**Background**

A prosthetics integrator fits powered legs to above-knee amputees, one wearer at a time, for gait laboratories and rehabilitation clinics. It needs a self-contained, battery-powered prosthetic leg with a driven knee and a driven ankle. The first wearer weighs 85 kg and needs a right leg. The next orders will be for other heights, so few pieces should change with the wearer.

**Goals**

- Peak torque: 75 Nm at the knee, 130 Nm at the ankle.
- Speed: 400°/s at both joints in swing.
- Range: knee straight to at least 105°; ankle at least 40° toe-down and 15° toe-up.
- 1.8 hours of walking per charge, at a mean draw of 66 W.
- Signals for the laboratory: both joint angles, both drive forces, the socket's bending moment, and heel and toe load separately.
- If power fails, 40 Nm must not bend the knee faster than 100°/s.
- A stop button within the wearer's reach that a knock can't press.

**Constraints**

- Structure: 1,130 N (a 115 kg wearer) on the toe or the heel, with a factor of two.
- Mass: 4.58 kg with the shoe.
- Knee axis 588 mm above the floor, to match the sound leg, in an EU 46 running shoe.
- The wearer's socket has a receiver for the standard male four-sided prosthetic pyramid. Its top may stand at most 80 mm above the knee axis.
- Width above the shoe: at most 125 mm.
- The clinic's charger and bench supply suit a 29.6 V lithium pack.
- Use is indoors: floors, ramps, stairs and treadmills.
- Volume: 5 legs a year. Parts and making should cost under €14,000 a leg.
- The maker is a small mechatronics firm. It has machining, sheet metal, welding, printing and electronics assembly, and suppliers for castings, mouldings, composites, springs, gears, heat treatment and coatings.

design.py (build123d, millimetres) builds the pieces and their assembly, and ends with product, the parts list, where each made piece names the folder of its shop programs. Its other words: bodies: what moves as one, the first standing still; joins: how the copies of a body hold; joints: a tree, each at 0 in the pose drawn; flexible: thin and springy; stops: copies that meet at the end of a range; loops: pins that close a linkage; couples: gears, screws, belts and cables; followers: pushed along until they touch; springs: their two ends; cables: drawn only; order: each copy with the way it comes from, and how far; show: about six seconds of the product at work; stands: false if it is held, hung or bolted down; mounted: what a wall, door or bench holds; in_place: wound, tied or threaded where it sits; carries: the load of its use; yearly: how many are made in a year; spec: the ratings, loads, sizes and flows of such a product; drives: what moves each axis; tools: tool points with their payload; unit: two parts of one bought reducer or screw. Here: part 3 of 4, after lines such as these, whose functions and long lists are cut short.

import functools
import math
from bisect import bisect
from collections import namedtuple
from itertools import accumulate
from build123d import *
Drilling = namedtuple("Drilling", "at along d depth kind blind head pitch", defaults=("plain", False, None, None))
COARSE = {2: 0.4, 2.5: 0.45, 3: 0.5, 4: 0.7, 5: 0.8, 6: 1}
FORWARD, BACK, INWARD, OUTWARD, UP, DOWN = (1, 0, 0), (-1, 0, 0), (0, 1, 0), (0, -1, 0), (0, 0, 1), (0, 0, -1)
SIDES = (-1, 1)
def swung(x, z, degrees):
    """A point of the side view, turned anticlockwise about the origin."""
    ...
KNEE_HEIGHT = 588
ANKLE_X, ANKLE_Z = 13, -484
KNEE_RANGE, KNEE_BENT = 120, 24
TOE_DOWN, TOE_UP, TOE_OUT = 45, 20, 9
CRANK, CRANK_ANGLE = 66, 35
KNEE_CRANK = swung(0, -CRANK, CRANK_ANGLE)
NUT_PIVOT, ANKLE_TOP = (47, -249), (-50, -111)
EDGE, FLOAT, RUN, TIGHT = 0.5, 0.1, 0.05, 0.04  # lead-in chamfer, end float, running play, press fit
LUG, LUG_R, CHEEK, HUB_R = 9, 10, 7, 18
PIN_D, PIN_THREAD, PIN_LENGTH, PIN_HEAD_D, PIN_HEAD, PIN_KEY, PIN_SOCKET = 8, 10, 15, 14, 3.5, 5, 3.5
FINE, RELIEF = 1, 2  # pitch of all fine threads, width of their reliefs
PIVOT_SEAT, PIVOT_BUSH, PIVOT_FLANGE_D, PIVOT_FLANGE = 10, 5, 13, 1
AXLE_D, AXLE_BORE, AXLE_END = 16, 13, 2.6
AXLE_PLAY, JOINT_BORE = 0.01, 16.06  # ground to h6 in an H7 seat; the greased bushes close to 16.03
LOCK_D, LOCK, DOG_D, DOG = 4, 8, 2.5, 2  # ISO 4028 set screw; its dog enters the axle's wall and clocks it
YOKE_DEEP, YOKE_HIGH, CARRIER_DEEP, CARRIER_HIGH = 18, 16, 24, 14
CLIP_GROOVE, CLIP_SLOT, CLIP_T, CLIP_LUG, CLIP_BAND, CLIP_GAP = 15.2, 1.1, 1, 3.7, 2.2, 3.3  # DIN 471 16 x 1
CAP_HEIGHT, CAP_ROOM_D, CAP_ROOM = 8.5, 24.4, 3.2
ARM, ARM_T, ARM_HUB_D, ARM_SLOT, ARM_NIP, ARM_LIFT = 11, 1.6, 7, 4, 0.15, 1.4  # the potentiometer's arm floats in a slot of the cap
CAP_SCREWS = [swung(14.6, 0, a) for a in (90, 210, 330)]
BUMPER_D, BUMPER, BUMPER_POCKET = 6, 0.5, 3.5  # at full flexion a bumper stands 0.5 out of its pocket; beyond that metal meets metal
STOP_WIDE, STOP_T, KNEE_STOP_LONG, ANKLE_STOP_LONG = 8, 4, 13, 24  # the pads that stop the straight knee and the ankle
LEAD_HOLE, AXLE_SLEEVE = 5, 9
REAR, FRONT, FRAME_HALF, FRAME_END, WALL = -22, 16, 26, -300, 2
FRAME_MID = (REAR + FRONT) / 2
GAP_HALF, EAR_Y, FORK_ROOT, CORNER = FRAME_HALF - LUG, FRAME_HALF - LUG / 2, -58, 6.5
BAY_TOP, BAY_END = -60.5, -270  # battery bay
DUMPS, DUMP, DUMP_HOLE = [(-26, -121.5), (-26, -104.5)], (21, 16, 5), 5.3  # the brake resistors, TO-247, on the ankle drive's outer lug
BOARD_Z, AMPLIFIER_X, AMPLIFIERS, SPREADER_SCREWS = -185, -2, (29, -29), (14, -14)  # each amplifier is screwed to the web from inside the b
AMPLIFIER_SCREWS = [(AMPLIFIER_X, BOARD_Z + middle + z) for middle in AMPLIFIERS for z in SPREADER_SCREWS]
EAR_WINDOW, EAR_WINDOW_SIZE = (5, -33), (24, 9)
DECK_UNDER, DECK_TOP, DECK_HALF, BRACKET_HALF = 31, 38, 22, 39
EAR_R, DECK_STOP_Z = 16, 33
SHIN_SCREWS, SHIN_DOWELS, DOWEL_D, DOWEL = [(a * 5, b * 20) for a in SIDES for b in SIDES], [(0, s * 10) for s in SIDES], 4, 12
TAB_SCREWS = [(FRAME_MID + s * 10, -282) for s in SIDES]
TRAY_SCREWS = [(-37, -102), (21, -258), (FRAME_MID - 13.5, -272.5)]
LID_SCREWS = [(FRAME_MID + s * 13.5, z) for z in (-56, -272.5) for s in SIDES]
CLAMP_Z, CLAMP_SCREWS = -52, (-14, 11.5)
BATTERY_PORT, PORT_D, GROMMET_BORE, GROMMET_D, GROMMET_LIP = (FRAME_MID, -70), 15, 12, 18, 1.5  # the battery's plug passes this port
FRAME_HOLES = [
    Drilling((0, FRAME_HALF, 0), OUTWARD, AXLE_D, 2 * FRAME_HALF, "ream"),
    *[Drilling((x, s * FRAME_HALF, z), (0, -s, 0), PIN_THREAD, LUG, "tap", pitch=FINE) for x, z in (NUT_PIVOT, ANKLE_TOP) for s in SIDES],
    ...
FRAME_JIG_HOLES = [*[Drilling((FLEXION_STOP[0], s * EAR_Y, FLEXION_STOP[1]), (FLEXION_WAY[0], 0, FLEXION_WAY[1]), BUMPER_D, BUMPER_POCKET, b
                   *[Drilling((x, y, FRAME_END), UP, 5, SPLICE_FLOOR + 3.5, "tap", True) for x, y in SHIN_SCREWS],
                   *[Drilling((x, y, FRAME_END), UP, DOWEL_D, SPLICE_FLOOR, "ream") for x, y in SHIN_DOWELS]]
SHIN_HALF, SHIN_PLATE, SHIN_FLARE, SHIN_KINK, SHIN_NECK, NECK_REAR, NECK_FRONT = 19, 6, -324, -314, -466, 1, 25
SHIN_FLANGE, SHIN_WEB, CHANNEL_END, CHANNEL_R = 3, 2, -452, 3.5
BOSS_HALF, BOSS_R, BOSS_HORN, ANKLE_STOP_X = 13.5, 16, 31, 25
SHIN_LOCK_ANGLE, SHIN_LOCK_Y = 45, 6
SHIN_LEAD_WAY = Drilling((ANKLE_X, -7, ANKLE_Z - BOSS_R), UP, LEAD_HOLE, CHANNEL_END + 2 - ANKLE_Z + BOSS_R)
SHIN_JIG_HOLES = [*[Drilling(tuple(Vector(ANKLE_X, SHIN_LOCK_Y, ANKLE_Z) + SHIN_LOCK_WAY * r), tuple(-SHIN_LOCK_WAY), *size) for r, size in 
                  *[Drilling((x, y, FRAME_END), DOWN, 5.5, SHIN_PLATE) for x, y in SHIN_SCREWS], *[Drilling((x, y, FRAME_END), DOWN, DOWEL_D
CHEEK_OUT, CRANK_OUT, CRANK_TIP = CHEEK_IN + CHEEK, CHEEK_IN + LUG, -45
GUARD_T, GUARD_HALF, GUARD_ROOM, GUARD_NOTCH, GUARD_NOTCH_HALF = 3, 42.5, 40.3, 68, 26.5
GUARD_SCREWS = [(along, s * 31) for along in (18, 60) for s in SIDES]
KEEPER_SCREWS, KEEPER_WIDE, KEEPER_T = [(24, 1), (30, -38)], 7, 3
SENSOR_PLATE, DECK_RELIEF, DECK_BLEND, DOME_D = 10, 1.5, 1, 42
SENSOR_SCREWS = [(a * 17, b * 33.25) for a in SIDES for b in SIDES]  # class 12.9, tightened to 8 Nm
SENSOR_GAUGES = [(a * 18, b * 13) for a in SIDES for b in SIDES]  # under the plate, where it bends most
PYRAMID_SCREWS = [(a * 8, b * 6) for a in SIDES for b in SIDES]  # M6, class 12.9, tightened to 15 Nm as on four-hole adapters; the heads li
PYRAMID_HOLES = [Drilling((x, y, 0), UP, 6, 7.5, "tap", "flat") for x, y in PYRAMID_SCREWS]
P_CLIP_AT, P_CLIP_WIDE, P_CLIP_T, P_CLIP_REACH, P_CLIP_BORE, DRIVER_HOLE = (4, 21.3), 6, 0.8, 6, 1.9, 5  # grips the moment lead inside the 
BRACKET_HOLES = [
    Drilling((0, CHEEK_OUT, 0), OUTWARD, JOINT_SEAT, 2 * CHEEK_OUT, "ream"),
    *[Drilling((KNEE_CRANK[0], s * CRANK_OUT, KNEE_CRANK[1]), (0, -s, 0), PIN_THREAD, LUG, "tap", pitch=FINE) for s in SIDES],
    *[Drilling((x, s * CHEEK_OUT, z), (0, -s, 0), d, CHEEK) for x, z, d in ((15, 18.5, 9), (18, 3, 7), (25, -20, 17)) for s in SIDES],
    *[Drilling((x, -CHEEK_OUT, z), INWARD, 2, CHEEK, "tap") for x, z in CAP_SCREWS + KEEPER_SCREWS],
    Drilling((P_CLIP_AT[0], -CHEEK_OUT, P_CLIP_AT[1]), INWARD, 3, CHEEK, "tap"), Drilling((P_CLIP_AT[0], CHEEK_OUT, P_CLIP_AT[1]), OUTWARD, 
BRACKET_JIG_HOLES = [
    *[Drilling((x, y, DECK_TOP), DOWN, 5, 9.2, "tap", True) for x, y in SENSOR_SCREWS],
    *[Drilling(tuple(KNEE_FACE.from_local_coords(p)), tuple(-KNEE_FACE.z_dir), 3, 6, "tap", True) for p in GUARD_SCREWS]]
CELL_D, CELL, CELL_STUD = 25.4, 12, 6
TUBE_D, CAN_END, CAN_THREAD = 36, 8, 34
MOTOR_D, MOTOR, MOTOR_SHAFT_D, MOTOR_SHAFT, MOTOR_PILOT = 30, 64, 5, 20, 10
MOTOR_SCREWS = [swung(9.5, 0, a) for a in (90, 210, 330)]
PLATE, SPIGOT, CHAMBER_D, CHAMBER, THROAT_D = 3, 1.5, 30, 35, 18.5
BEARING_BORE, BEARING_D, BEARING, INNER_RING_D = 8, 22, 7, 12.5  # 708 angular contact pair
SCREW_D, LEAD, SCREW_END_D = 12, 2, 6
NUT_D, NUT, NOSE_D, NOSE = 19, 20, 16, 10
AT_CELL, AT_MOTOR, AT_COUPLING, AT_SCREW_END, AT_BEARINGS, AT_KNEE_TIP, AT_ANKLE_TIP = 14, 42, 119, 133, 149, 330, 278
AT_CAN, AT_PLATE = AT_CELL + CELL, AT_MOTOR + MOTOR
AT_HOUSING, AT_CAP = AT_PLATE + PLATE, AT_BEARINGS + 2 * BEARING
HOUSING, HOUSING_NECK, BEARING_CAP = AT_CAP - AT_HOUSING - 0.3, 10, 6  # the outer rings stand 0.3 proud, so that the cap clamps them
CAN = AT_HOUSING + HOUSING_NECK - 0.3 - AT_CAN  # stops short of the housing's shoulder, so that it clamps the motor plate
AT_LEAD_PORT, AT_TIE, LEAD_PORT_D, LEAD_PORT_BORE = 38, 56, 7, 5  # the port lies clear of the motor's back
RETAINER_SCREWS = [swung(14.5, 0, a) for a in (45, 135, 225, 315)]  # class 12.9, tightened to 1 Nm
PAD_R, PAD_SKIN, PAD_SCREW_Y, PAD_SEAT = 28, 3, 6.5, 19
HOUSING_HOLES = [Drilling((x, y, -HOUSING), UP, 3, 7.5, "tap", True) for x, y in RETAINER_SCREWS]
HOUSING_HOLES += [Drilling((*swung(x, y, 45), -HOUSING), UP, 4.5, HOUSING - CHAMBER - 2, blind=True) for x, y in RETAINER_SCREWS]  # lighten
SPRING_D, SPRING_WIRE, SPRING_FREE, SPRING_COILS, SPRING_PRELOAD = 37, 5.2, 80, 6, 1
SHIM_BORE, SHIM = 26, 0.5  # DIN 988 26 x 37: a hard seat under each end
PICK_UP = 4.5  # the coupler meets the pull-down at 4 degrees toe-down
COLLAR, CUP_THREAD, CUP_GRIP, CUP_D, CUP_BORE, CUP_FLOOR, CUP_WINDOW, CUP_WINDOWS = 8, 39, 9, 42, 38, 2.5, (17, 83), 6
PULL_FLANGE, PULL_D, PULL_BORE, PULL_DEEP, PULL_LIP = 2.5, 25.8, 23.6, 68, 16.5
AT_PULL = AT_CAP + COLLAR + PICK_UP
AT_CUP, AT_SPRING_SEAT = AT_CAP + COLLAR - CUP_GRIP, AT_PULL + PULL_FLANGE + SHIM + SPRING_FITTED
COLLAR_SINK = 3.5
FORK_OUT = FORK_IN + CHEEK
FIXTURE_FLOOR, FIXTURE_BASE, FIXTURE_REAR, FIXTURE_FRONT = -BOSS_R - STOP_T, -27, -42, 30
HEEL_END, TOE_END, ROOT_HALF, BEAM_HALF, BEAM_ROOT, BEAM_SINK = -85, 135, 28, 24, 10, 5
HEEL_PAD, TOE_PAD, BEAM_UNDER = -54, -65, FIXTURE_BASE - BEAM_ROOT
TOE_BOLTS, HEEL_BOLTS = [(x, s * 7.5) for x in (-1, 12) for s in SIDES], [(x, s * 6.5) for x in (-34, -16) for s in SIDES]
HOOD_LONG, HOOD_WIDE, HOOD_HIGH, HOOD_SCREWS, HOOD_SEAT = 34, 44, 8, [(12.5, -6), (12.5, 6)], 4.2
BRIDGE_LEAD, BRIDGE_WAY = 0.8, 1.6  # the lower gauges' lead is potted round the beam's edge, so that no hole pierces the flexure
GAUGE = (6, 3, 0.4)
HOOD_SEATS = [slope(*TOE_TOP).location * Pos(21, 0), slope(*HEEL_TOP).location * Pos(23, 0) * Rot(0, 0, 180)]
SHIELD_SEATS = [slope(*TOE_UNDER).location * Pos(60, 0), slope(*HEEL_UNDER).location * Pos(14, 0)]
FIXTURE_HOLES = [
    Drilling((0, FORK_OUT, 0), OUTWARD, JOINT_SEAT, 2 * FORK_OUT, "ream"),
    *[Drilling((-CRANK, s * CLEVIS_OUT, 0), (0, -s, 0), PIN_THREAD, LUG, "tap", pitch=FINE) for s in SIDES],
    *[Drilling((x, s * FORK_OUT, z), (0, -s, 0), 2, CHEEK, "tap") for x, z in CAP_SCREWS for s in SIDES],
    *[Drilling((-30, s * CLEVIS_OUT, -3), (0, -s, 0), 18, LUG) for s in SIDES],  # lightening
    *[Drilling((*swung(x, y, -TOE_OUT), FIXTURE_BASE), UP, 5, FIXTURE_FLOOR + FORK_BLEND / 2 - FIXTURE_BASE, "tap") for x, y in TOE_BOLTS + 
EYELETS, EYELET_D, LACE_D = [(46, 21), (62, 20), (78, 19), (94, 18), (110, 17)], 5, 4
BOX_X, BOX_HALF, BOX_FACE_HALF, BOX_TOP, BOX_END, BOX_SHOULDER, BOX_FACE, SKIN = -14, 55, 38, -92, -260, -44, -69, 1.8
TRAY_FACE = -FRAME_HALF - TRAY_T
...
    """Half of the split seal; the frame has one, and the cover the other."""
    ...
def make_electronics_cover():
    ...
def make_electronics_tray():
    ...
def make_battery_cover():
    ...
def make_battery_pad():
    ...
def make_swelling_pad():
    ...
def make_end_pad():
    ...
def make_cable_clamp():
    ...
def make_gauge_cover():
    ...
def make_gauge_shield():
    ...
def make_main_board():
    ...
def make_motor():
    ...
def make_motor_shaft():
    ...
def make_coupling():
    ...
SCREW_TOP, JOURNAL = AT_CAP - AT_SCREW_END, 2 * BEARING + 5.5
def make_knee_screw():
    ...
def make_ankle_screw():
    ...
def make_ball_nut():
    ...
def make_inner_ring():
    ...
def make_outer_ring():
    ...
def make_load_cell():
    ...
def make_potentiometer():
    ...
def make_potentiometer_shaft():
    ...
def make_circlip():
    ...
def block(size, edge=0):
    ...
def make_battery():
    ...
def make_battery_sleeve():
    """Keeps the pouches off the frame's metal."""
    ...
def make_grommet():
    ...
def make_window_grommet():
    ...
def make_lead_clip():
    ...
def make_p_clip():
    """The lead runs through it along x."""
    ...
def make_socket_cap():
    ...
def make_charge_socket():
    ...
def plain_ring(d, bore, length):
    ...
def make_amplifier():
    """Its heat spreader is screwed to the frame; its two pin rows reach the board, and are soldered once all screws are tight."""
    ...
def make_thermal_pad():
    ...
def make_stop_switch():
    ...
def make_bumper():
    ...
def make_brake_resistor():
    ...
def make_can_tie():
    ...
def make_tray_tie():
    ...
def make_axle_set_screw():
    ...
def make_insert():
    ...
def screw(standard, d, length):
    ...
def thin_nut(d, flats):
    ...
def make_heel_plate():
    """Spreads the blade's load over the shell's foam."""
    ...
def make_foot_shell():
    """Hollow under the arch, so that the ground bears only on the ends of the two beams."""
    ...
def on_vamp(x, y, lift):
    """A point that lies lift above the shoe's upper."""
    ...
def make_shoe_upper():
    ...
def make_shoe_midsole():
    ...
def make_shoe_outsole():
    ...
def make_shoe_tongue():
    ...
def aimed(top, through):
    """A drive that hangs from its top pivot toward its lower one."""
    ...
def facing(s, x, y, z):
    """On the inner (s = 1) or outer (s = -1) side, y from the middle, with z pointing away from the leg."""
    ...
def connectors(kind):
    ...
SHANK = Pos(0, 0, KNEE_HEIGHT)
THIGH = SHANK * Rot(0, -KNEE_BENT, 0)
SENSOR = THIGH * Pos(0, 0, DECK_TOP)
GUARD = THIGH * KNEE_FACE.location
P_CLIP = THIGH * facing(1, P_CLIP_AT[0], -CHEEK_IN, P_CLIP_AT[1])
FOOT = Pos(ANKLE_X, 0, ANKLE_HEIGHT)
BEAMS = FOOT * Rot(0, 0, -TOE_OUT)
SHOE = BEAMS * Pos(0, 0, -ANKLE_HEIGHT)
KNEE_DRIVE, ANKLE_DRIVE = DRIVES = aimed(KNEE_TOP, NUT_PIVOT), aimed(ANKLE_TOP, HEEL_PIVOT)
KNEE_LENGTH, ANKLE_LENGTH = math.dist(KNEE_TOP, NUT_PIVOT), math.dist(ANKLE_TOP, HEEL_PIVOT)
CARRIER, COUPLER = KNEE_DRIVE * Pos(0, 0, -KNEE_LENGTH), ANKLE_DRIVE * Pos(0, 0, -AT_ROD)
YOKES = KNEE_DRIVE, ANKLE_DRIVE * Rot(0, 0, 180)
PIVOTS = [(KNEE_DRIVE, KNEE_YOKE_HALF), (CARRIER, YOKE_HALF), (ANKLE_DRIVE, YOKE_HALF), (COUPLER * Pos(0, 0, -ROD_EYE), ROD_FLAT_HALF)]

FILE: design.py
JOINTS = [(THIGH, CHEEK_OUT), (FOOT, FORK_OUT)]
CAPS = [THIGH * facing(-1, 0, CHEEK_OUT, 0), *[FOOT * facing(s, 0, FORK_OUT, 0) for s in SIDES]]
POTS = [link * facing(-1, 0, cheek + AXLE_END, 0) for link, cheek in JOINTS]
BOARD = SHANK * facing(-1, BOX_X, -BOARD_Y, BOARD_Z)
CLAMP = SHANK * facing(-1, 0, FRAME_HALF, CLAMP_Z)
PACK = SHANK * Pos(FRAME_MID, PACK_Y, PACK_END)
OVER = Rot(180, 0, 0)
BUMPERS = [SHANK * Rot(0, -KNEE_RANGE, 0) * Pos(-DECK_HALF - BUMPER, s * EAR_Y, DECK_STOP_Z) * Rot(0, -90, 0) for s in SIDES]
KNEE_STOPS = [aimed(KNEE_CRANK, NUT_PIVOT) * Pos(-YOKE_DEEP / 2 - STOP_T, s * (FRAME_HALF - STOP_WIDE / 2)) * Rot(0, 90, 0) for s in SIDES]
ANKLE_STOPS = [FOOT * Pos(s * ANKLE_STOP_X, 0, FIXTURE_FLOOR) for s in SIDES]
AXLE_LOCKS = [*[SHANK * Pos(0, s * EAR_Y) * Rot(0, 90, 0) for s in SIDES], FOOT * Pos(0, SHIN_LOCK_Y) * Rot(0, 90 - SHIN_LOCK_ANGLE, 0)]
GAUGES = [*[SENSOR * Pos(p) * OVER * Rot(0, 0, 90) for p in SENSOR_GAUGES], *[BEAMS * seat * Pos(-3, s * 8) for seat in HOOD_SEATS + SHIELD_SEATS for s in SIDES]]
PLUGS = {name: BOARD * Pos(x, y, BOARD_T) * Rot(0, 0, 90 - 90 * leaves) for name, (x, y, leaves, _) in SOCKETS.items()}
RESISTORS = [SHANK * facing(-1, x, FRAME_HALF, z) for x, z in DUMPS]
SEAL = SHANK * Pos(0, INLET_Y, INLET_TOP)
CHARGER = SHANK * Pos(FRAME_MID + PROTECTION[0] / 2, 1, -66) * Rot(0, 90, 0)
DIODE, FUSE = (SHANK * facing(1, FRAME_MID + (PROTECTION[0] + d) / 2, y, CHARGE_GUARD_Z) for d, _, y in (CHARGE_DIODE, CHARGE_FUSE))
SCREWS = {"Pyramid screw": ("ISO4762", 6, 16), "Sensor screw": ("ISO4762", 5, 18), "Resistor screw": ("ISO7380", 3, 12), "Tab screw": ("ISO7380", 3, 16),
          "Guard screw": ("ISO10642", 3, 8), "Keeper screw": ("ISO10642", 2, 8), "Cap screw": ("ISO10642", 2, 12), "Shin screw": ("ISO4762", 5, 16),
          "Motor screw": ("ISO10642", 3, 8), "Retainer screw": ("ISO4762", 3, 12), "Collar screw": ("ISO4762", 3, 10), "Pad screw": ("ISO4762", 3, 16),
          "Beam screw": ("ISO4762", 5, 12), "Gauge cover screw": ("ISO7380", 2.5, 8), "Clamp screw": ("ISO7380", 2.5, 10), "Tray screw": ("ISO7380", 3, 6), "Board screw": ("ISO7380", 3, 6),
          "Cover screw": ("ISO4762", 3, 8), "Battery cover screw": ("ISO10642", 3, 35), "Amplifier screw": ("ISO10642", 2.5, 6), "Clip screw": ("ISO7380", 3, 8)}

if __name__ == "__main__":
    fixing = {name: screw(*size) for name, size in SCREWS.items()}
    joint_bush, pivot_bush, pivot_pin, joint_cap, circlip, bumper, insert = make_joint_bush(), make_pivot_bush(), make_pivot_pin(), make_joint_cap(), make_circlip(), make_bumper(), make_insert()
    can, housing, plate, motor, motor_shaft, coupling = make_motor_can(), make_bearing_housing(), make_motor_plate(), make_motor(), make_motor_shaft(), make_coupling()
    inner_ring, outer_ring, load_cell, jam_nut, locknut = make_inner_ring(), make_outer_ring(), make_load_cell(), thin_nut(CELL_STUD, 10), thin_nut(BEARING_BORE, 13)
    pot, pot_shaft, hood, shield, amplifier = make_potentiometer(), make_potentiometer_shaft(), make_gauge_cover(), make_gauge_shield(), make_amplifier()
    lead_clip, axle_grommet = make_lead_clip(), plain_ring(LEAD_HOLE, 3, AXLE_SLEEVE)
    assembly = Compound(children=[
        THIGH * make_knee_bracket(),  # Knee bracket-1
        SENSOR * make_sensor_body(),  # Sensor body-1
        SENSOR * Pos(0, 0, SENSOR_PLATE) * make_pyramid(),  # Pyramid-1
        *[SENSOR * Pos(x, y) * OVER * fixing["Pyramid screw"] for x, y in PYRAMID_SCREWS],  # Pyramid screw
        *[SENSOR * Pos(x, y, SENSOR_PLATE) * fixing["Sensor screw"] for x, y in SENSOR_SCREWS],  # Sensor screw
        GUARD * make_knee_guard(),  # Knee guard-1
        *[GUARD * Pos(x, y, GUARD_T) * fixing["Guard screw"] for x, y in GUARD_SCREWS],  # Guard screw
        CAPS[0] * make_lead_keeper(),  # Lead keeper-1
        *[CAPS[0] * Pos(x, y, KEEPER_T) * fixing["Keeper screw"] for x, y in KEEPER_SCREWS],  # Keeper screw
        P_CLIP * make_p_clip(),  # P-clip-1
        P_CLIP * Pos(0, 0, 2 * P_CLIP_T) * fixing["Clip screw"],  # Clip screw-1
        SHANK * make_frame(),  # Frame-1
        SHANK * make_shank_extension(),  # Shank extension-1
        *[SHANK * Pos(x, y, FRAME_END - SHIN_PLATE) * OVER * fixing["Shin screw"] for x, y in SHIN_SCREWS],  # Shin screw
        *[SHANK * Pos(x, y, FRAME_END - SHIN_PLATE) * turned(shaft(DOWEL_D, DOWEL, 0, 0.3)) for x, y in SHIN_DOWELS],  # Shin dowel
        SHANK * facing(-1, 0, 0, 0) * make_knee_axle(),  # Knee axle-1
        FOOT * facing(-1, 0, 0, 0) * make_ankle_axle(),  # Ankle axle-1
        *[place * Pos(0, 0, (AXLE_D - AXLE_PLAY) / 2 + LOCK - DOG) * make_axle_set_screw() for place in AXLE_LOCKS],  # Axle set screw
        *[link * facing(-s, 0, CHEEK - cheek, 0) * joint_bush for link, cheek in JOINTS for s in SIDES],  # Joint bush
        *[link * facing(s, 0, cheek + CLIP_SLOT - CLIP_T, 0) * circlip for link, cheek in JOINTS for s in SIDES],  # Circlip
        *[place * pot for place in POTS],  # Potentiometer
        *[place * pot_shaft for place in POTS],  # Potentiometer shaft
        *[place * joint_cap for place in CAPS],  # Joint cap
        *[place * Pos(x, y, CAP_HEIGHT) * fixing["Cap screw"] for place in CAPS for x, y in CAP_SCREWS],  # Cap screw
        *[place * Pos(0, 0, ARM_LIFT) * make_sensor_arm() for place in POTS],  # Sensor arm
        *[place * bumper for place in BUMPERS],  # Bumper
        *[place * block((KNEE_STOP_LONG, STOP_WIDE, STOP_T)) for place in KNEE_STOPS],  # Knee stop pad
        *[place * block((STOP_WIDE, ANKLE_STOP_LONG, STOP_T)) for place in ANKLE_STOPS],  # Ankle stop pad
        *[place * facing(s, 0, half, 0) * pivot_bush for place, half in PIVOTS for s in SIDES],  # Pivot bush
        *[place * facing(s, 0, half + PIVOT_FLANGE + FLOAT + LUG, 0) * pivot_pin for place, half in PIVOTS for s in SIDES],  # Pivot pin
        YOKES[0] * make_knee_yoke(),  # Knee yoke-1
        YOKES[1] * make_ankle_yoke(),  # Ankle yoke-1
        YOKES[0] * make_knee_pad(),  # Knee pad-1
        YOKES[1] * make_calf_pad(),  # Calf pad-1
        *[yoke * Pos(PAD_SEAT, s * PAD_SCREW_Y, 0) * Rot(0, 90, 0) * fixing["Pad screw"] for yoke in YOKES for s in SIDES],  # Pad screw
        *[drive * Pos(0, 0, -YOKE_HIGH / 2) * OVER * jam_nut for drive in DRIVES],  # Jam nut
        *[drive * Pos(0, 0, -AT_CELL) * load_cell for drive in DRIVES],  # Load cell
        *[drive * Pos(0, 0, -AT_CAN) * can for drive in DRIVES],  # Motor can
        *[drive * Pos(0, 0, -AT_MOTOR) * motor for drive in DRIVES],  # Motor
        *[drive * Pos(0, 0, -AT_MOTOR) * motor_shaft for drive in DRIVES],  # Motor rotor
        *[drive * Pos(0, 0, -AT_PLATE) * plate for drive in DRIVES],  # Motor plate
        *[drive * Pos(x, y, -AT_HOUSING - SPIGOT) * OVER * fixing["Motor screw"] for drive in DRIVES for x, y in MOTOR_SCREWS],  # Motor screw
        *[drive * Pos(0, 0, -AT_HOUSING) * housing for drive in DRIVES],  # Bearing housing
        *[drive * Pos(0, 0, -AT_COUPLING) * coupling for drive in DRIVES],  # Coupling
        *[drive * Pos(0, 0, -AT_BEARINGS) * locknut for drive in DRIVES],  # Locknut

        *[drive * Pos(0, 0, k * BEARING - AT_CAP) * inner_ring for drive in DRIVES for k in (0, 1)],  # Bearing inner ring
        *[drive * Pos(0, 0, k * BEARING - AT_CAP) * outer_ring for drive in DRIVES for k in (0, 1)],  # Bearing outer ring
        KNEE_DRIVE * Pos(0, 0, -AT_CAP) * make_bearing_cap(),  # Bearing cap-1
        *[KNEE_DRIVE * Pos(x, y, -AT_CAP - BEARING_CAP) * OVER * fixing["Retainer screw"] for x, y in RETAINER_SCREWS],  # Retainer screw
        KNEE_DRIVE * Pos(0, 0, -AT_CAP) * make_knee_screw(),  # Knee ball screw-1
        CARRIER * Pos(0, 0, CARRIER_HIGH / 2) * make_ball_nut(),  # Knee ball nut-1
        CARRIER * make_nut_carrier(),  # Nut carrier-1
        ANKLE_DRIVE * Pos(0, 0, -AT_CAP) * make_spring_collar(),  # Spring collar-1
        *[ANKLE_DRIVE * Pos(x, y, COLLAR_SINK - AT_CAP - COLLAR) * OVER * fixing["Collar screw"] for x, y in RETAINER_SCREWS],  # Collar screw
        ANKLE_DRIVE * Pos(0, 0, -AT_CAP) * make_ankle_screw(),  # Ankle ball screw-1
        COUPLER * make_ball_nut(),  # Ankle ball nut-1
        COUPLER * make_ankle_coupler(),  # Ankle coupler-1
        ANKLE_DRIVE * Pos(0, 0, -AT_PULL) * make_pull_down(),  # Pull-down-1
        ANKLE_DRIVE * Pos(0, 0, -AT_SPRING_SEAT) * make_ankle_spring(),  # Ankle spring-1
        *[ANKLE_DRIVE * Pos(0, 0, -station) * plain_ring(SPRING_D, SHIM_BORE, SHIM) for station in (AT_PULL + PULL_FLANGE, AT_SPRING_SEAT)],  # Spring seat
        ANKLE_DRIVE * Pos(0, 0, -AT_CUP) * make_spring_cup(),  # Spring cup-1
        FOOT * make_foot_fixture(),  # Foot fixture-1
        BEAMS * make_toe_beam(),  # Toe beam-1
        BEAMS * make_heel_beam(),  # Heel beam-1
        *[BEAMS * Pos(x, y, BEAM_UNDER + BEAM_SINK) * OVER * fixing["Beam screw"] for x, y in TOE_BOLTS + HEEL_BOLTS],  # Beam screw
        *[place * block(GAUGE) for place in GAUGES],  # Strain gauge
        *[BEAMS * seat * hood for seat in HOOD_SEATS],  # Gauge cover
        *[BEAMS * seat * Pos(x, y, HOOD_SEAT) * fixing["Gauge cover screw"] for seat in HOOD_SEATS for x, y in HOOD_SCREWS],  # Gauge cover screw
        *[BEAMS * seat * shield for seat in SHIELD_SEATS],  # Gauge shield
        SHOE * make_foot_shell(),  # Foot shell-1
        SHOE * make_heel_plate(),  # Heel plate-1
        SHOE * make_shoe_upper(),  # Shoe upper-1
        SHOE * make_shoe_tongue(),  # Shoe tongue-1
        SHOE * make_shoe_midsole(),  # Shoe midsole-1
        SHOE * make_shoe_outsole(),  # Shoe outsole-1
        PACK * make_battery(),  # Battery-1
        PACK * make_battery_sleeve(),  # Battery sleeve-1
        SHANK * facing(-1, BATTERY_PORT[0], FRAME_HALF, BATTERY_PORT[1]) * make_grommet(),  # Grommet-1
        *[drive * facing(-1, 0, TUBE_D / 2 + EDGE, -AT_LEAD_PORT) * plain_ring(LEAD_PORT_D, LEAD_PORT_BORE, 3) for drive in DRIVES],  # Motor grommet
        KNEE_DRIVE * Pos(0, 0, -AT_TIE) * make_can_tie(),  # Can tie-1
        *[SHANK * Pos(x, y - FRAME_HALF, z) * make_tray_tie() for (x, z), y in zip(TRAY_TIES, (BUNDLE[1], 0))],  # Tray tie
        *[SEAL * half * make_inlet_seal() for half in (Pos(0, 0, -SEAL_T), OVER)],  # Inlet seal
        *[place * make_brake_resistor() for place in RESISTORS],  # Brake resistor
        *[place * Pos(0, 0, DUMP[2]) * fixing["Resistor screw"] for place in RESISTORS],  # Resistor screw
        CHARGER * block(CHARGE_PLUG),  # Charge connector-1
        DIODE * turned(shaft(CHARGE_DIODE[0], CHARGE_DIODE[1], 0)),  # Charge diode-1
        FUSE * turned(shaft(CHARGE_FUSE[0], CHARGE_FUSE[1], 0)),  # Charge fuse-1
        SHANK * Pos(0, -KNEE_AXLE_HOLES[0].at[2], EDGE - AXLE_BORE / 2 - AXLE_SLEEVE) * OVER * axle_grommet,  # Axle grommet-1
        FOOT * Pos(0, SHIN_LEAD_WAY.at[1], AXLE_BORE / 2 - EDGE + AXLE_SLEEVE) * axle_grommet,  # Axle grommet-2
        SHANK * facing(-1, EAR_WINDOW[0], GAP_HALF, EAR_WINDOW[1]) * make_window_grommet(),  # Window grommet-1
        *[SHANK * facing(-1, x, SHIN_WEB / 2, z) * lead_clip for x, z in LEAD_CLIPS],  # Lead clip
        SHANK * facing(1, FRAME_MID, LID_FACE, BATTERY_PORT[1]) * make_charge_socket(),  # Charge socket-1
        SHANK * facing(1, FRAME_MID, LID_FACE, BATTERY_PORT[1]) * make_socket_cap(),  # Socket cap-1
        SHANK * make_battery_cover(),  # Battery cover-1
        *[SHANK * facing(s, FRAME_MID, WALL - y, PACK_END + BATTERY[2] / 2) * make_battery_pad() for s, y in zip(SIDES, (LID_FACE, FRAME_HALF))],  # Battery pad
        *[PACK * Pos(0, WALL + 2 - PACK_Y) * Rot(0, 0, 90) * facing(s, 0, BATTERY[0] / 2 + SLEEVE, BATTERY[2] / 2) * make_swelling_pad() for s in SIDES],  # Swelling pad
        SHANK * Pos(FRAME_MID, WALL, BAY_END) * make_end_pad(),  # End pad-1
        *[SHANK * facing(1, x, LID_FACE, z) * fixing["Battery cover screw"] for x, z in LID_SCREWS],  # Battery cover screw
        CLAMP * make_cable_clamp(),  # Cable clamp-1
        *[CLAMP * Pos(x, 0, CLAMP_SIZE[2]) * fixing["Clamp screw"] for x in CLAMP_SCREWS],  # Clamp screw
        SHANK * make_electronics_tray(),  # Electronics tray-1
        *[SHANK * facing(-1, x, -TRAY_FACE, z) * fixing["Tray screw"] for x, z in TRAY_SCREWS],  # Tray screw
        *[SHANK * facing(-1, x, -POST_TOP, z) * insert for x, z in BOX_SCREWS],  # Insert
        *[BOARD * Pos(p) * insert for p in BOARD_SCREWS],  # Insert
        BOARD * make_main_board(),  # Main board-1
        *[BOARD * Pos(*p, BOARD_T) * fixing["Board screw"] for p in BOARD_SCREWS],  # Board screw
        *[BOARD * Pos(AMPLIFIER_X - BOX_X, y) * amplifier for y in AMPLIFIERS],  # Servo amplifier
        *[SHANK * facing(-1, AMPLIFIER_X, FRAME_HALF, BOARD_Z + z) * make_thermal_pad() for z in AMPLIFIERS],  # Thermal pad
        *[SHANK * facing(1, x, WALL - FRAME_HALF, z) * fixing["Amplifier screw"] for x, z in AMPLIFIER_SCREWS],  # Amplifier screw
        *connectors("Battery"),  # Battery connector
        *connectors("Motor"),  # Motor connector
        *connectors("Angle"),  # Angle connector
        *connectors("Force"),  # Force connector
        *connectors("Signal"),  # Signal connector
        *connectors("Hall"),  # Hall connector
        *connectors("Bridge"),  # Bridge connector
        *connectors("Toe"),  # Toe connector
        *connectors("Stop"),  # Stop connector
        SHANK * make_electronics_cover(),  # Electronics cover-1
        SHANK * Pos(*SWITCH_AT, SWITCH_SEAT) * make_stop_switch(),  # Stop switch-1
        *[SHANK * facing(-1, x, -BOX_SEAT, z) * fixing["Cover screw"] for x, z in BOX_SCREWS],  # Cover screw
        *[SHANK * facing(-1, x, -TAB_FACE, z) * fixing["Tab screw"] for x, z in TAB_SCREWS],  # Tab screw
    ])


def copies(name, first=1, last=None):
    return [f"{name}-{k}" for k in range(first, (last or first) + 1)]


def each(number, *names):
    return [f"{name}-{number}" for name in names]


def at(place, x=0, y=0, z=0):
    return [round(v, 4) for v in (place * Pos(x, y, z)).position]


def way(place, direction):
    return [round(v, 6) for v in (place * Pos(direction)).position - place.position]


def made(material, finish, *names):
    return {name: {"folder": name.lower().replace(" ", "_").replace("-", "_"), "material": material, "finish": finish, **({"threads": THREADS[name]} if name in THREADS else {})} for name in names}


def bought(name, material, finish, grams, *threads):
    return {"bought": name, "material": material, "finish": finish, "grams": grams, **({"threads": list(threads)} if threads else {})}


def thread(male, d, z0, z1, pitch=FINE):
    return {"male": male, "d": d, "pitch": pitch, "from": [0, 0, z0], "to": [0, 0, z1]}


def tapped(holes):
    return [{"male": False, "d": h.d, "pitch": pitch_of(h), "from": list(h.at), "to": list(Vector(h.at) + Vector(h.along) * h.depth)} for h in holes if h.kind == "tap"]


def put(names, direction=None, travel=40):
    return {"put": names if isinstance(names, list) else [names], **({"from": list(direction), "travel": travel} if direction else {})}


def pair(name, first, travel=20, inside=False):
    """Two copies that go in along the same axis, one on each side."""
    return [put(f"{name}-{first + k}", (0, -s if inside else s, 0), travel) for k, s in enumerate(SIDES)]


def drive_case(k):
    return [*each(k, "Jam nut", "Load cell", "Motor can", "Motor grommet", "Motor", "Motor plate", "Bearing housing"), *copies("Motor screw", 3 * k - 2, 3 * k), *copies("Bearing outer ring", 2 * k - 1, 2 * k),
            *copies("Pad screw", 2 * k - 1, 2 * k), *copies("Pivot bush", 4 * k - 3, 4 * k - 2)]


def drive_shaft(k):
    return [*each(k, "Motor rotor", "Coupling", "Locknut"), *copies("Bearing inner ring", 2 * k - 1, 2 * k)]


def drive_steps(k, joint, retainer, retainer_screw):
    """Builds a drive unit from its screw up to its yoke."""
    up, down = way(DRIVES[k - 1], UP), way(DRIVES[k - 1], DOWN)
    return [put(each(1, f"{joint} ball screw", f"{joint} ball nut")), put(f"{retainer}-1", up, 70),
            *[put(each(n, "Bearing inner ring", "Bearing outer ring"), up) for n in (2 * k - 1, 2 * k)], put(f"Locknut-{k}", up), put(f"Coupling-{k}", up, 20),
            put(f"Bearing housing-{k}", up, 60), put(copies(retainer_screw, 1, 4), down, 35),
            {"group": f"{joint} motor", "steps": [put(each(k, "Motor", "Motor rotor")), put(f"Motor plate-{k}", down, 30), put(copies("Motor screw", 3 * k - 2, 3 * k), down, 30)]},
            {"group": f"{joint} can", "steps": [put(f"Motor can-{k}"), put(f"@{joint} motor", down, 90), put(f"Motor grommet-{k}", OUTWARD)]},  # motor and can turn together, so the leads don't twist
            put(f"@{joint} can", up, 30), put(f"Load cell-{k}", up, 20), put(f"Jam nut-{k}", up, 20),
            {"group": f"{joint} yoke", "steps": [put(f"{joint} yoke-1"), *pair("Pivot bush", 4 * k - 3)]}, put(f"@{joint} yoke", up, 20)]


def stroke(lengths, drawn):
    return [round(v - drawn, 2) for v in lengths]


def on(body_name, place, x, y, z, direction):
    return [body_name, at(place, x, y, z), way(place, Vector(direction).normalized())]


def shank(x, y, z, direction):
    return on("shank", SHANK, x, y, z, direction)


def plug(name, across=0):
    _, _, size, _, upright = CONNECTORS[SOCKETS[name][3]]
    if upright:
        return on("shank", PLUGS[name], across, 0, size[2], DOWN)
    return on("shank", PLUGS[name], across, size[1] / 2, size[2] / 2, OUTWARD)


def cable(name, d, colour, *points):
    return {"name": name, "d": d, "finish": f"{colour} rubber", "through": list(points)}


def lace(s, bow):
    """One half of the shoe's lace: it crosses from eyelet to eyelet up the vamp, then forms a loop of the bow."""
    rows = EYELETS[::-1]
    points = [on_vamp(rows[0][0] + 3, 0, 3)]
    for k, (x, half) in enumerate(rows):
        points += [on_vamp(x, s * (-1) ** k * half, 3), on_vamp(x - 8, 0, 4.5 + s)]
    points = [Vector(p) for p in points[:-1] + bow]
    return {"name": "shoe lace", "d": LACE_D, "finish": "white fabric", "through": [on("foot", SHOE, *p, b - a) for a, p, b in zip(points[:1] + points, points, points[1:] + points[-1:])]}


# A drive's leads: diameter, place in the can's port (across, up), place on the can, and place in the tied bundle (across, off the tray)
DRIVE_LEADS = {"motor U": (CORE_D, (1.1, 1.1), 4, (-2, 0.9)), "motor V": (CORE_D, (1.1, -1.1), 2, (0, 0.9)), "motor W": (CORE_D, (-1.1, -1.1), 0, (2, 0.9)),
               "halls": (SIGNAL_D, (-1, 1), -2, (-1, 2.6)), "force": (SIGNAL_D, None, -4, (1, 2.6))}


def lead_start(joint, port):
    """From the motor's back out through the can's grommet, or from the load cell."""
    unit, place = f"{joint} drive", DRIVES[joint == "ankle"]
    if port:
        return [on(unit, place, port[0], -6, -AT_MOTOR, (0, -1, 1)), *[on(unit, place, port[0], y, port[1] - AT_LEAD_PORT, OUTWARD) for y in (3 - TUBE_D / 2, -TUBE_D / 2)]]
    return [on(unit, place, 0, -CELL_D / 2, -AT_CELL - CELL / 2, OUTWARD), on(unit, place, -3, -20.5, -AT_CAN - 2, (-0.3, 0, -1))]


def drive_plug(joint, lead, across):
    return plug(f"{joint} motor", 1.75 * across) if "motor" in lead else plug(f"{joint} {lead}")


def knee_drive_lead(lead, d, port, beside, tied):
    """Tied to the can, it hangs in a rolling loop behind the tray, is tied to the tray, and arches through it to the board."""
    x, y, z, r = KNEE_TIE[0] + tied[0], tied[1] - FRAME_HALF, KNEE_TIE[1], 15.5 + (beside - tied[0]) / 2
    on_can = [on("knee drive", KNEE_DRIVE, *p, DOWN) for p in (((port[0] + beside) / 2, -23.9, port[1] - AT_LEAD_PORT - 6) if port else (-5, -21, -AT_MOTOR), (beside, -(TUBE_D + d) / 2, -AT_TIE))]
    loop = [shank(x + 2 * r, y + 2, z - 36, DOWN), shank(x + r, y + 1, z - 36 - r, BACK), shank(x, y + 0.5, z - 36, UP), shank(x, y, z, UP)]
    arch = [shank(x, y, z + 6, UP), shank(x, -37, z + 43 + y, OUTWARD), shank(x - 2, -74 - y, z + 5, (-0.4, 0, -1))]
    over = [on("shank", BOARD, 18, 54, BOARD_T + 8, (-0.9, -1, 0)), on("shank", BOARD, 5, 35, BOARD_T + 12, (0, -1, 0.2)), on("shank", BOARD, 7, 21, BOARD_T + 15, (0.4, -1, 0))] * (lead == "halls")
    return cable(f"knee {lead}", d, "white" if lead == "force" else "black", *lead_start("knee", port), *on_can, *loop, *arch, *over, drive_plug("knee", lead, tied[0]))


def ankle_drive_lead(lead, d, port, beside, tied):
    """Passes the tray's port, is tied to the tray, and comes round the board's rear edge."""
    x, y, z = ANKLE_TIE[0] - tied[0], TRAY_FACE - tied[1], ANKLE_TIE[1]
    end = drive_plug("ankle", lead, tied[0])
    level, edge = end[1][2] - KNEE_HEIGHT, BOX_X - BOARD_WIDE / 2
    enter = shank(x, -FRAME_HALF, z + 15 + port[1], (0, -1, -1)) if port else shank(x - 4, -FRAME_HALF, z + 17, (0, -0.7, -1))
    wrap = [shank(edge + 10, -34, level + 9, (0, -0.3, -1)), shank(edge + 3, -36, level + 1, (-1, 0, -0.2)), shank(edge - 3.5, -42.3, level, OUTWARD), shank(edge + 2.9, end[1][1], level, FORWARD)]
    return cable(f"ankle {lead}", d, "white" if lead == "force" else "black", *lead_start("ankle", port), enter, *[shank(x, y, z - s * 2, DOWN) for s in SIDES], *wrap, end)


def through_inlet(name):
    return [shank(INLET_LEADS[name][0], INLET_Y, z, DOWN) for z in (INLET_TOP + 1, BOX_TOP - SKIN)]


def clamped(x):
    return [shank(x, -FRAME_HALF - 1.1, CLAMP_Z - s * CLAMP_SIZE[1] / 2, DOWN) for s in SIDES] + [shank(x - 3.5, -31, BATTERY_PORT[1] + 5, (-0.6, -0.6, -1))]


def shin_lead(name, start, beside):
    """Climbs the extension's outer channel and enters the box through the duct in its tab."""
    x, under = FRAME_MID + beside, BOX_X + SOCKETS[name][0]
    return cable(name, SIGNAL_D, "black", *start, *[shank(cx + beside, -(SHIN_WEB + LEAD_CLIP[2]) / 2, z + s * LEAD_CLIP[1] / 2, UP) for cx, z in LEAD_CLIPS for s in SIDES],
                 shank(x, -30.5, FRAME_END - 8, UP), shank(x, -30.5, SKIRT_END + 3, UP), shank(under, -42, BOX_END + 5.5, (0, -1.3, 1)), plug(name))


def bridge_lead(name, hood, shield):
    """From the lower gauges round the beam's outer edge to the upper ones."""
    lift, s = BRIDGE_WAY / 2, Plane(hood).y_dir.Y
    return cable(f"{name} bridge", BRIDGE_LEAD, "red", *[on("foot", BEAMS * shield, 0, y, lift, OUTWARD) for y in (-8, lift - BEAM_HALF)],
                 *[on("foot", BEAMS * hood, 0, s * y, lift, (0, s, 0)) for y in (lift - BEAM_HALF, -8)], on("foot", BEAMS * hood, -6, 0, 1.2, BACK))


def charge_lead(pole, colour, s):
    """From the socket round the protection board to the plug, so that the cover lifts 60 clear."""
    z = CHARGER.position.Z - KNEE_HEIGHT + s
    slack = [shank(FRAME_MID - 6, 22, BATTERY_PORT[1] + 2 * s, BACK), shank(FRAME_MID - 12, 16, BATTERY_PORT[1] + 2 * s, OUTWARD), shank(FRAME_MID - 12, -10, z, OUTWARD), shank(FRAME_MID, -19, z, FORWARD)]
    return cable(f"charge {pole}", 1.6, colour, shank(FRAME_MID, LID_FACE - CHARGE, BATTERY_PORT[1] + 2 * s, OUTWARD), *slack, on("shank", CHARGER, -s, -CHARGE_PLUG[1] / 2, 2, INWARD))


def pack_leads():
    """From the plug to the protection board; the plus goes by way of the diode and the fuse."""
    z, end, (near, far) = CHARGER.position.Z - KNEE_HEIGHT, CHARGE_PLUG[1] / 2, (PROTECTION_Y + s * PROTECTION[1] / 2 for s in SIDES)
    return [cable("pack minus", 1.6, "black", *[on("shank", CHARGER, 1, y, 1, INWARD) for y in (end, end + 5)], shank(FRAME_MID + 5, far + 5, z, BACK), shank(FRAME_MID, far, z, OUTWARD)),
            cable("pack plus", 1.6, "red", *[on("shank", CHARGER, -1, y, 3, INWARD) for y in (end, end + 5)], shank(DIODE.position.X, far + 5, (z + CHARGE_GUARD_Z) / 2, DOWN), on("shank", DIODE, 0, 0, CHARGE_DIODE[1], DOWN)),
            cable("diode to fuse", 1.6, "red", on("shank", DIODE, 0, 0, 0, DOWN), on("shank", FUSE, 0, 0, CHARGE_FUSE[1], DOWN)),
            cable("fuse to pack", 1.6, "red", on("shank", FUSE, 0, 0, 0, DOWN), shank(FRAME_MID + 5, near - 5, CHARGE_GUARD_Z - 1, BACK), shank(FRAME_MID, near, CHARGE_GUARD_Z - 1, INWARD))]


def dump_leads(pole, colour, s):
    """From the lower brake resistor to the board, and on from it to the upper one."""
    lower, upper = RESISTORS
    leg, pad = (DUMP[0] - DUMP_HOLE, 5 * s, DUMP[2] / 2), DUMP_PADS[1] + s * DUMP_PITCH / 2
    return [cable(f"dump {pole}", CORE_D, colour, on("shank", lower, *leg, FORWARD), on("shank", lower, DUMP[0] + 1, 5 * s, 8.5, UP), on("shank", lower, DUMP[0] - 6, 5 * s, 15, BACK),
                  on("shank", BOARD, DUMP_PADS[0] + 6, pad + 3, -6.5, (-1, -0.5, 0)), on("shank", BOARD, DUMP_PADS[0], pad, 0, UP)),
            cable(f"dump link {pole}", CORE_D, colour, on("shank", lower, *leg, FORWARD), on("shank", lower, DUMP[0] + 4 + s, 5 * s + math.dist(*DUMPS) / 2, 4 + s, INWARD), on("shank", upper, *leg, BACK))]


THREADS = {"Frame": tapped(FRAME_HOLES + FRAME_JIG_HOLES), "Knee bracket": tapped(BRACKET_HOLES + BRACKET_JIG_HOLES), "Foot fixture": tapped(FIXTURE_HOLES), "Shank extension": tapped(SHIN_JIG_HOLES),
           "Pyramid": tapped(PYRAMID_HOLES), "Pivot pin": [thread(True, PIN_THREAD, -RELIEF, 0.2 - LUG)],
           "Motor can": [thread(False, CAN_THREAD, -CAN, CAN_THREAD_END), thread(False, CELL_STUD, 0, -CAN_END)], "Bearing housing": [thread(True, CAN_THREAD, 0, RELIEF - HOUSING_NECK), *tapped(HOUSING_HOLES)],
           "Spring collar": [thread(True, CUP_THREAD, COLLAR_PILOT - COLLAR, 0)], "Spring cup": [thread(False, CUP_THREAD, 0, RELIEF - CUP_GRIP)]}
CONNECTOR_COPIES = [name for kind in CONNECTORS for name in copies(f"{kind} connector", 1, sum(socket[3] == kind for socket in SOCKETS.values()))]
MOTOR_NAME = "brushless motor 30 x 64, 4-pole, 36 V 200 W, with Hall sensors"
POT_NAME = "precision potentiometer 13 mm, 10 kohm, continuous turn"
BEARING_NAME = "angular contact ball bearing 708, 8 x 22 x 7"
SHELL_NAME = "cosmetic foot shell EU 46, right, polyurethane foam with a moulded-in heel plate"
SHOE_NAME = "running shoe EU 46, right"
KNEE_DOWN, ANKLE_DOWN, THIGH_UP = way(KNEE_DRIVE, DOWN), way(ANKLE_DRIVE, DOWN), way(THIGH, UP)
KNEE_STROKE = stroke([math.dist(swung(*KNEE_CRANK, a), NUT_PIVOT) for a in (0, KNEE_RANGE)], KNEE_LENGTH)
ANKLE_STROKE = stroke([math.dist(swung(-CRANK, 0, a), (ANKLE_TOP[0] - ANKLE_X, ANKLE_TOP[1] - ANKLE_Z)) for a in (-TOE_DOWN, TOE_UP)], ANKLE_LENGTH)
STRIDE = [({"knee": knee - KNEE_BENT, "ankle": ankle}, seconds) for knee, ankle, seconds in ((5, -6, 0.4), (18, 0, 0.4), (32, 15, 0.5), (65, -20, 0.5), (45, 18, 0.4))]

product = {
    "name": "Powered knee and ankle prosthesis",
    "yearly": 5,
    "pieces": {
        **made("aluminium 7075-T6", "black anodised", "Frame", "Shank extension", "Knee bracket", "Foot fixture", "Knee yoke", "Ankle yoke", "Motor can", "Motor plate",
               "Bearing housing", "Bearing cap", "Spring collar", "Spring cup", "Pull-down", "Ankle coupler"),
        **made("aluminium 7075-T6", "aluminium", "Sensor body", "Toe beam", "Heel beam", "Lead keeper", "Nut carrier"),
        **made("stainless steel 420", "stainless steel", "Pyramid", "Knee axle", "Ankle axle"),
        **made("stainless steel 303", "stainless steel", "Pivot pin"),
        **made("spring steel", "grey steel", "Ankle spring"),
        **made("phosphor bronze", "bronze", "Joint bush", "Pivot bush"),
        **made("ABS", "#1d2023 plastic", "Electronics cover", "Electronics tray", "Battery cover", "Knee guard", "Knee pad", "Calf pad", "Cable clamp", "Gauge shield"),
        **made("resin", "#1d2023 plastic", "Joint cap", "Gauge cover"),
        "Sensor arm": {**made("resin", "#1d2023 plastic", "Sensor arm")["Sensor arm"], "flexible": True},  # its fork springs into the slot
        **made("foam", "dark grey foam", "Battery pad", "Swelling pad", "End pad"),
        **made("rubber", "black rubber", "Inlet seal"),
        **made("FR4", "green plastic", "Main board"),
        **{name: {"bought": f"{standard} M{d}x{length}"} for name, (standard, d, length) in SCREWS.items()},
        "Jam nut": {"bought": "ISO4035 M6"}, "Locknut": {"bought": "ISO4035 M8x1"}, "Insert": {"bought": "INSERT M3x4"}, "Shin dowel": {"bought": f"ISO2338 {DOWEL_D}x{DOWEL}"},
        "Axle set screw": bought(f"dog point set screw ISO 4028 M{LOCK_D} x {LOCK}", "steel", "blackened steel", 0.5, thread(True, LOCK_D, 0, DOG - LOCK, COARSE[LOCK_D])),
        **{f"{joint} stop pad": bought(f"polyurethane buffer strip {STOP_WIDE} x {STOP_T}, 95 Shore A, cut to {long}", "rubber", "black rubber", grams) for joint, long, grams in (("Knee", KNEE_STOP_LONG, 0.5), ("Ankle", ANKLE_STOP_LONG, 1))},
        **{name: {**bought(f"cable tie {TIE_WIDE} x {long}", "PA6", "black plastic", grams), "flexible": True} for name, long, grams in (("Can tie", 160, 0.4), ("Tray tie", 100, 0.2))},
        "Brake resistor": bought("thick film power resistor TO-247, 12 ohm, 140 W peak, insulated back", "PPS-GF40", "black plastic", 3.5),
        "Charge diode": bought("Schottky diode SB560, 60 V 5 A, axial, sleeved", "PPS-GF40", "black plastic", 1.1),
        "Charge fuse": bought("wire-ended subminiature fuse, fast, 3 A 125 V DC, sleeved", "PPS-GF40", "green plastic", 0.3),
        "Socket cap": bought("rubber dust plug for a DC socket 5.5 x 2.5", "rubber", "black rubber", 0.2),
        "P-clip": {**bought(f"nylon P-clip 2 mm, {P_CLIP_WIDE} wide, M3", "PA6", "black plastic", 0.15), "flexible": True},  # opened round its lead
        "Spring seat": bought(f"shim ring {SHIM_BORE} x {SPRING_D} x {SHIM}, hardened steel, DIN 988", "spring steel", "blackened steel", 2.1),
        "Charge connector": bought("keyed in-line connector pair JST RCY, 2-pole, 3 A", "PA6", "red plastic", 0.8),
        "Bumper": bought("polyurethane bumper plug 6 x 4, 95 Shore A", "rubber", "black rubber", 0.13),
        "Circlip": {**bought("shaft circlip DIN 471 16 x 1, groove 15.2 x 1.1", "spring steel", "blackened spring steel", 0.756), "flexible": True},  # opened with pliers
        "Motor": bought(MOTOR_NAME, "steel", "grey steel", 250, *tapped([Drilling((x, y, -MOTOR), UP, 3, 4.5, "tap") for x, y in MOTOR_SCREWS])),
        "Motor rotor": bought(MOTOR_NAME, "steel", "bright steel", 50),
        "Coupling": bought("helical beam coupling 18 x 24, bores 5 and 6, with clamp screws, 1.5 Nm", "aluminium", "aluminium", 14),
        "Bearing inner ring": bought(BEARING_NAME, "bearing steel", "bright steel", 4),
        "Bearing outer ring": bought(BEARING_NAME, "bearing steel", "bright steel", 8),
        **{f"{joint} ball {part}": bought(f"ball screw and nut 12 x 2, thread {tip - AT_CAP} long, 3 kN", "bearing steel", "bright steel", grams, screw_thread)
           for joint, tip, screw_grams in (("Knee", AT_KNEE_TIP, 145), ("Ankle", AT_ANKLE_TIP, 100))
           for part, grams, screw_thread in (("screw", screw_grams, thread(True, BEARING_BORE, JOURNAL, 2 * BEARING - FINE)), ("nut", 30, thread(True, NOSE_D, 0, -NOSE)))},
        "Load cell": bought("load cell 2.2 kN, tension and compression, 25.4 x 12, M6 studs", "stainless steel", "stainless steel", 28, thread(True, CELL_STUD, AT_CELL + 2, 0), thread(True, CELL_STUD, -CELL, -CELL - CAN_END)),
        "Potentiometer": bought(POT_NAME, "aluminium", "aluminium", 3),
        "Potentiometer shaft": bought(POT_NAME, "stainless steel", "stainless steel", 0.5),
        "Strain gauge": bought("semiconductor strain gauge 500 ohm, backed, 6 x 3", "polyimide", "orange plastic", 0.02),
        "Battery": bought("lithium polymer battery 8S 29.6 V 5 Ah, with balancing protection board and thermistor", "lithium polymer", "silver plastic", 757),
        "Battery sleeve": bought("insulating heat-shrink sleeve, 105 flat x 0.3, closed end", "PVC", "black plastic", 15),
        "Grommet": bought("rubber grommet for a 15 mm hole in 2 mm, bore 12", "rubber", "black rubber", 0.6),
        "Motor grommet": bought("rubber sleeve grommet 7 x 5 x 3", "rubber", "black rubber", 0.07),
        "Axle grommet": bought("rubber sleeve grommet 5 x 3 x 9", "rubber", "black rubber", 0.14),
        "Window grommet": bought("rubber grommet strip 9 x 1, cut to 58", "rubber", "black rubber", 0.6),

        "Lead clip": bought("self-adhesive flat cable clip 16 x 8", "PA6", "black plastic", 0.4),
        "Charge socket": bought("snap-in DC socket 5.5 x 2.5, 8 mm panel hole, 48 V 3 A", "PA6", "black plastic", 2),
        "Servo amplifier": bought("PWM brushless servo amplifier module, 20 to 80 V, 12 A, 25 A peak", "aluminium", "black plastic", 86, *tapped(AMPLIFIER_HOLES)),
        "Thermal pad": bought("thermal pad 28 x 40 x 0.25, glass-reinforced, self-adhesive, two holes", "silicone", "grey rubber", 0.6),
        **{f"{kind} connector": bought(f"keyed connector pair {c.family}, {'top entry' if c.upright else 'right angle'}, {c.poles}-pole, {'1 A' if 'JST' in c.family else '30 A peak'}",
                                       "PA6", "white plastic" if "JST" in c.family else "yellow plastic", c.grams) for kind, c in CONNECTORS.items()},
        "Stop switch": bought("latching push button stop switch, normally closed, 7 mm panel hole, 36 V 1 A", "PA6", "black plastic", 3),
        "Foot shell": bought(SHELL_NAME, "foam", "#b98c5e plastic", 240),
        "Heel plate": bought(SHELL_NAME, "PA6-GF30", "black plastic", 7),
        "Shoe upper": bought(SHOE_NAME, "fabric", "#b4b6c2 plastic", 110),
        "Shoe tongue": bought(SHOE_NAME, "foam", "#6f86b8 plastic", 10),
        "Shoe midsole": bought(SHOE_NAME, "foam", "#e6e7f0 plastic", 130),
        "Shoe outsole": bought(SHOE_NAME, "rubber", "#1f4394 plastic", 130),
    },
    "bodies": {
        "thigh": [*each(1, "Knee bracket", "Sensor body", "Pyramid", "Knee guard", "Lead keeper", "P-clip", "Clip screw", "Joint cap", "Potentiometer shaft", "Sensor arm"), *copies("Pyramid screw", 1, 4), *copies("Sensor screw", 1, 4), *copies("Guard screw", 1, 4),
                  *copies("Keeper screw", 1, 2), *copies("Cap screw", 1, 3), *copies("Joint bush", 1, 2), *copies("Pivot pin", 1, 2), *copies("Strain gauge", 1, 4)],
        "shank": [*each(1, "Frame", "Shank extension", "Knee axle", "Ankle axle", "Grommet", "Window grommet", "Charge socket", "Battery", "Battery sleeve", "Battery cover", "End pad", "Cable clamp", "Electronics tray", "Main board", "Electronics cover", "Stop switch"),
                  *each(1, "Charge connector", "Charge diode", "Charge fuse", "Socket cap"), *copies("Brake resistor", 1, 2), *copies("Resistor screw", 1, 2), *copies("Battery pad", 1, 2), *copies("Swelling pad", 1, 2),
                  *copies("Knee stop pad", 1, 2), *copies("Shin dowel", 1, 2), *copies("Tray tie", 1, 2), *copies("Inlet seal", 1, 2), *copies("Tab screw", 1, 2),
                  *copies("Shin screw", 1, 4), *copies("Axle set screw", 1, 3), *copies("Axle grommet", 1, 2), *copies("Lead clip", 1, 2), *copies("Circlip", 1, 4), *copies("Potentiometer", 1, 2), *copies("Bumper", 1, 2), *copies("Pivot pin", 3, 6),
                  *copies("Battery cover screw", 1, 4), *copies("Clamp screw", 1, 2), *copies("Tray screw", 1, 3), *copies("Insert", 1, 10), *copies("Board screw", 1, 4), *copies("Servo amplifier", 1, 2),
                  *copies("Thermal pad", 1, 2), *copies("Amplifier screw", 1, 4), *CONNECTOR_COPIES, *copies("Cover screw", 1, 6)],
        "knee drive": [*drive_case(1), *each(1, "Knee yoke", "Knee pad", "Bearing cap", "Can tie"), *copies("Retainer screw", 1, 4)],
        "knee screw": ["Knee ball screw-1", *drive_shaft(1)],
        "knee nut": ["Nut carrier-1", "Knee ball nut-1", *copies("Pivot bush", 3, 4)],
        "ankle drive": [*drive_case(2), *each(1, "Ankle yoke", "Calf pad", "Spring collar", "Spring cup", "Ankle spring"), "Spring seat-2", *copies("Collar screw", 1, 4)],
        "ankle screw": ["Ankle ball screw-1", *drive_shaft(2)],
        "ankle nut": ["Ankle coupler-1", "Ankle ball nut-1", *copies("Pivot bush", 7, 8)],
        "pull-down": each(1, "Pull-down", "Spring seat"),
        "foot": [*each(1, "Foot fixture", "Toe beam", "Heel beam", "Foot shell", "Heel plate", "Shoe upper", "Shoe tongue", "Shoe midsole", "Shoe outsole"), "Potentiometer shaft-2", "Sensor arm-2", *copies("Joint cap", 2, 3),
                 *copies("Cap screw", 4, 9), *copies("Joint bush", 3, 4), *copies("Pivot pin", 7, 8), *copies("Ankle stop pad", 1, 2), *copies("Beam screw", 1, 8), *copies("Strain gauge", 5, 12),
                 *copies("Gauge cover", 1, 2), *copies("Gauge cover screw", 1, 4), *copies("Gauge shield", 1, 2)],
    },
    "joins": [
        *[[f"Joint bush-{k + 1}", ["Knee bracket-1", "Foot fixture-1"][k // 2], "press"] for k in range(4)],
        *[[f"Pivot bush-{k + 1}", ["Knee yoke-1", "Nut carrier-1", "Ankle yoke-1", "Ankle coupler-1"][k // 2], "press"] for k in range(8)],
        *[[name, "Frame-1", "glue"] for name in [*copies("Bumper", 1, 2), *copies("Knee stop pad", 1, 2), "Inlet seal-1"]], *[[name, "Foot fixture-1", "glue"] for name in copies("Ankle stop pad", 1, 2)],
        *[[name, "Shank extension-1", "press"] for name in copies("Shin dowel", 1, 2)], *[[*each(k, "Sensor arm", "Potentiometer shaft"), "glue"] for k in (1, 2)],
        ["Can tie-1", "Motor can-1", "tie"], *[[name, "Electronics tray-1", "tie"] for name in copies("Tray tie", 1, 2)], ["Inlet seal-2", "Electronics cover-1", "glue"],
        *[[f"Strain gauge-{k + 1}", "Sensor body-1" if k < 4 else ["Toe beam-1", "Heel beam-1"][k // 2 % 2], "glue"] for k in range(12)],
        *[[name, "Electronics tray-1", "press"] for name in copies("Insert", 1, 10)],  # knurled and melted in
        *[[name, "Main board-1", "solder"] for name in [*CONNECTOR_COPIES, *copies("Servo amplifier", 1, 2)]],  # only the socket half of a connector pair is soldered; its plug pulls out
        *[[name, "Frame-1", "glue"] for name in copies("Thermal pad", 1, 2)],
        *[[f"Pivot pin-{k + 1}", ["Knee bracket-1", "Frame-1", "Frame-1", "Foot fixture-1"][k // 2], "glue"] for k in range(8)],
        *[[*each(k, "Motor can", other), "glue"] for k in (1, 2) for other in ("Load cell", "Bearing housing")],
        ["Locknut-1", "Knee ball screw-1", "glue"], ["Locknut-2", "Ankle ball screw-1", "glue"], ["Knee ball nut-1", "Nut carrier-1", "glue"], ["Ankle ball nut-1", "Ankle coupler-1", "glue"],
        ["Spring cup-1", "Spring collar-1", "glue"],
        ["Coupling-1", "Motor rotor-1", "clamp"], ["Coupling-1", "Knee ball screw-1", "clamp"], ["Coupling-2", "Motor rotor-2", "clamp"], ["Coupling-2", "Ankle ball screw-1", "clamp"],
        ["Potentiometer-1", "Knee axle-1", "glue"], ["Potentiometer-2", "Ankle axle-1", "glue"], ["Gauge shield-1", "Toe beam-1", "glue"], ["Gauge shield-2", "Heel beam-1", "glue"],
        ["Motor grommet-1", "Motor can-1", "glue"], ["Motor grommet-2", "Motor can-2", "glue"], ["Axle grommet-1", "Knee axle-1", "glue"], ["Axle grommet-2", "Ankle axle-1", "glue"], ["Grommet-1", "Frame-1", "snap"],
        ["Battery pad-1", "Battery cover-1", "glue"], ["Battery pad-2", "Frame-1", "glue"], ["End pad-1", "Frame-1", "glue"], *[[name, "Battery sleeve-1", "glue"] for name in copies("Swelling pad", 1, 2)],
        *[[name, "Battery-1", "glue"] for name in each(1, "Charge connector", "Charge diode", "Charge fuse")], ["Socket cap-1", "Charge socket-1", "press"],
        ["Stop switch-1", "Electronics cover-1", "snap"], ["Charge socket-1", "Battery cover-1", "snap"],
        ["Window grommet-1", "Frame-1", "glue"], *[[name, "Shank extension-1", "glue"] for name in copies("Lead clip", 1, 2)],
    ],
    "joints": [
        {"name": "knee", "type": "hinge", "on": "thigh", "moves": "shank", "at": at(SHANK), "axis": INWARD, "range": [-KNEE_BENT, KNEE_RANGE - KNEE_BENT]},
        {"name": "ankle", "type": "hinge", "on": "shank", "moves": "foot", "at": at(FOOT), "axis": OUTWARD, "range": [-TOE_DOWN, TOE_UP]},
        {"name": "knee drive swing", "type": "hinge", "on": "thigh", "moves": "knee drive", "at": at(KNEE_DRIVE), "axis": INWARD},
        {"name": "knee stroke", "type": "slide", "on": "knee drive", "moves": "knee nut", "at": at(CARRIER), "axis": KNEE_DOWN, "range": KNEE_STROKE},
        {"name": "knee rotor", "type": "hinge", "on": "knee drive", "moves": "knee screw", "at": at(KNEE_DRIVE, z=BEARING - AT_CAP), "axis": KNEE_DOWN},
        {"name": "ankle drive swing", "type": "hinge", "on": "shank", "moves": "ankle drive", "at": at(ANKLE_DRIVE), "axis": INWARD},
        {"name": "ankle stroke", "type": "slide", "on": "ankle drive", "moves": "ankle nut", "at": at(COUPLER), "axis": ANKLE_DOWN, "range": ANKLE_STROKE},
        {"name": "ankle rotor", "type": "hinge", "on": "ankle drive", "moves": "ankle screw", "at": at(ANKLE_DRIVE, z=BEARING - AT_CAP), "axis": ANKLE_DOWN},
        {"name": "spring travel", "type": "slide", "on": "ankle drive", "moves": "pull-down", "at": at(ANKLE_DRIVE, z=-AT_PULL), "axis": ANKLE_DOWN, "range": [-PICK_UP, ANKLE_STROKE[1] + 1]},
    ],
    "loops": [{"between": ["knee nut", "shank"], "at": at(CARRIER), "axis": INWARD}, {"between": ["ankle nut", "foot"], "at": at(FOOT, x=-CRANK), "axis": INWARD}],
    "couples": [{"follows": f"{joint.lower()} rotor", "drive": f"{joint.lower()} stroke", "ratio": -360 / LEAD, "between": each(1, f"{joint} ball screw", f"{joint} ball nut"), "unit": True} for joint in ("Knee", "Ankle")],
    "followers": [{"joint": "spring travel", "between": ["Pull-down-1", "Ankle coupler-1"], "toward": -1}],
    "springs": [{"copy": "Ankle spring-1", "from": ["ankle drive", at(ANKLE_DRIVE, z=-AT_SPRING_SEAT)], "to": ["pull-down", at(ANKLE_DRIVE, z=-AT_PULL - PULL_FLANGE - SHIM)]}],
    # 160 Nm on the straight knee squeezes its pads 0.7 (0.8 degrees), and leaves the nut 2.5 from the bearing cap; 95 Nm at the ankle squeezes a pad 0.8 (1.9 degrees).
    "stops": [{"joint": "knee", "at": -KNEE_BENT, "between": ["Knee stop pad-1", "Knee yoke-1"]}, {"joint": "knee", "at": KNEE_RANGE - KNEE_BENT, "between": ["Bumper-1", "Knee bracket-1"]},
              {"joint": "ankle", "at": -TOE_DOWN, "between": ["Ankle stop pad-1", "Shank extension-1"]}, {"joint": "ankle", "at": TOE_UP, "between": ["Ankle stop pad-2", "Shank extension-1"]}],
    # 207:1 at the longest arm and 90% efficiency: 0.12 Nm steady gives 22 Nm, 20 A gives 75 Nm, and the amplifier's 25 A give 95 Nm.
    # The ankle's 130 Nm is that and the spring's 41 Nm at 10 degrees toe-up.
    "drives": [{"joint": "knee", "by": each(1, "Motor", "Motor rotor"), "rated": 22, "peak": 75, "speed": 400, "brake": False},
               {"joint": "ankle", "by": each(2, "Motor", "Motor rotor"), "rated": 22, "peak": 95, "speed": 400, "brake": False}],
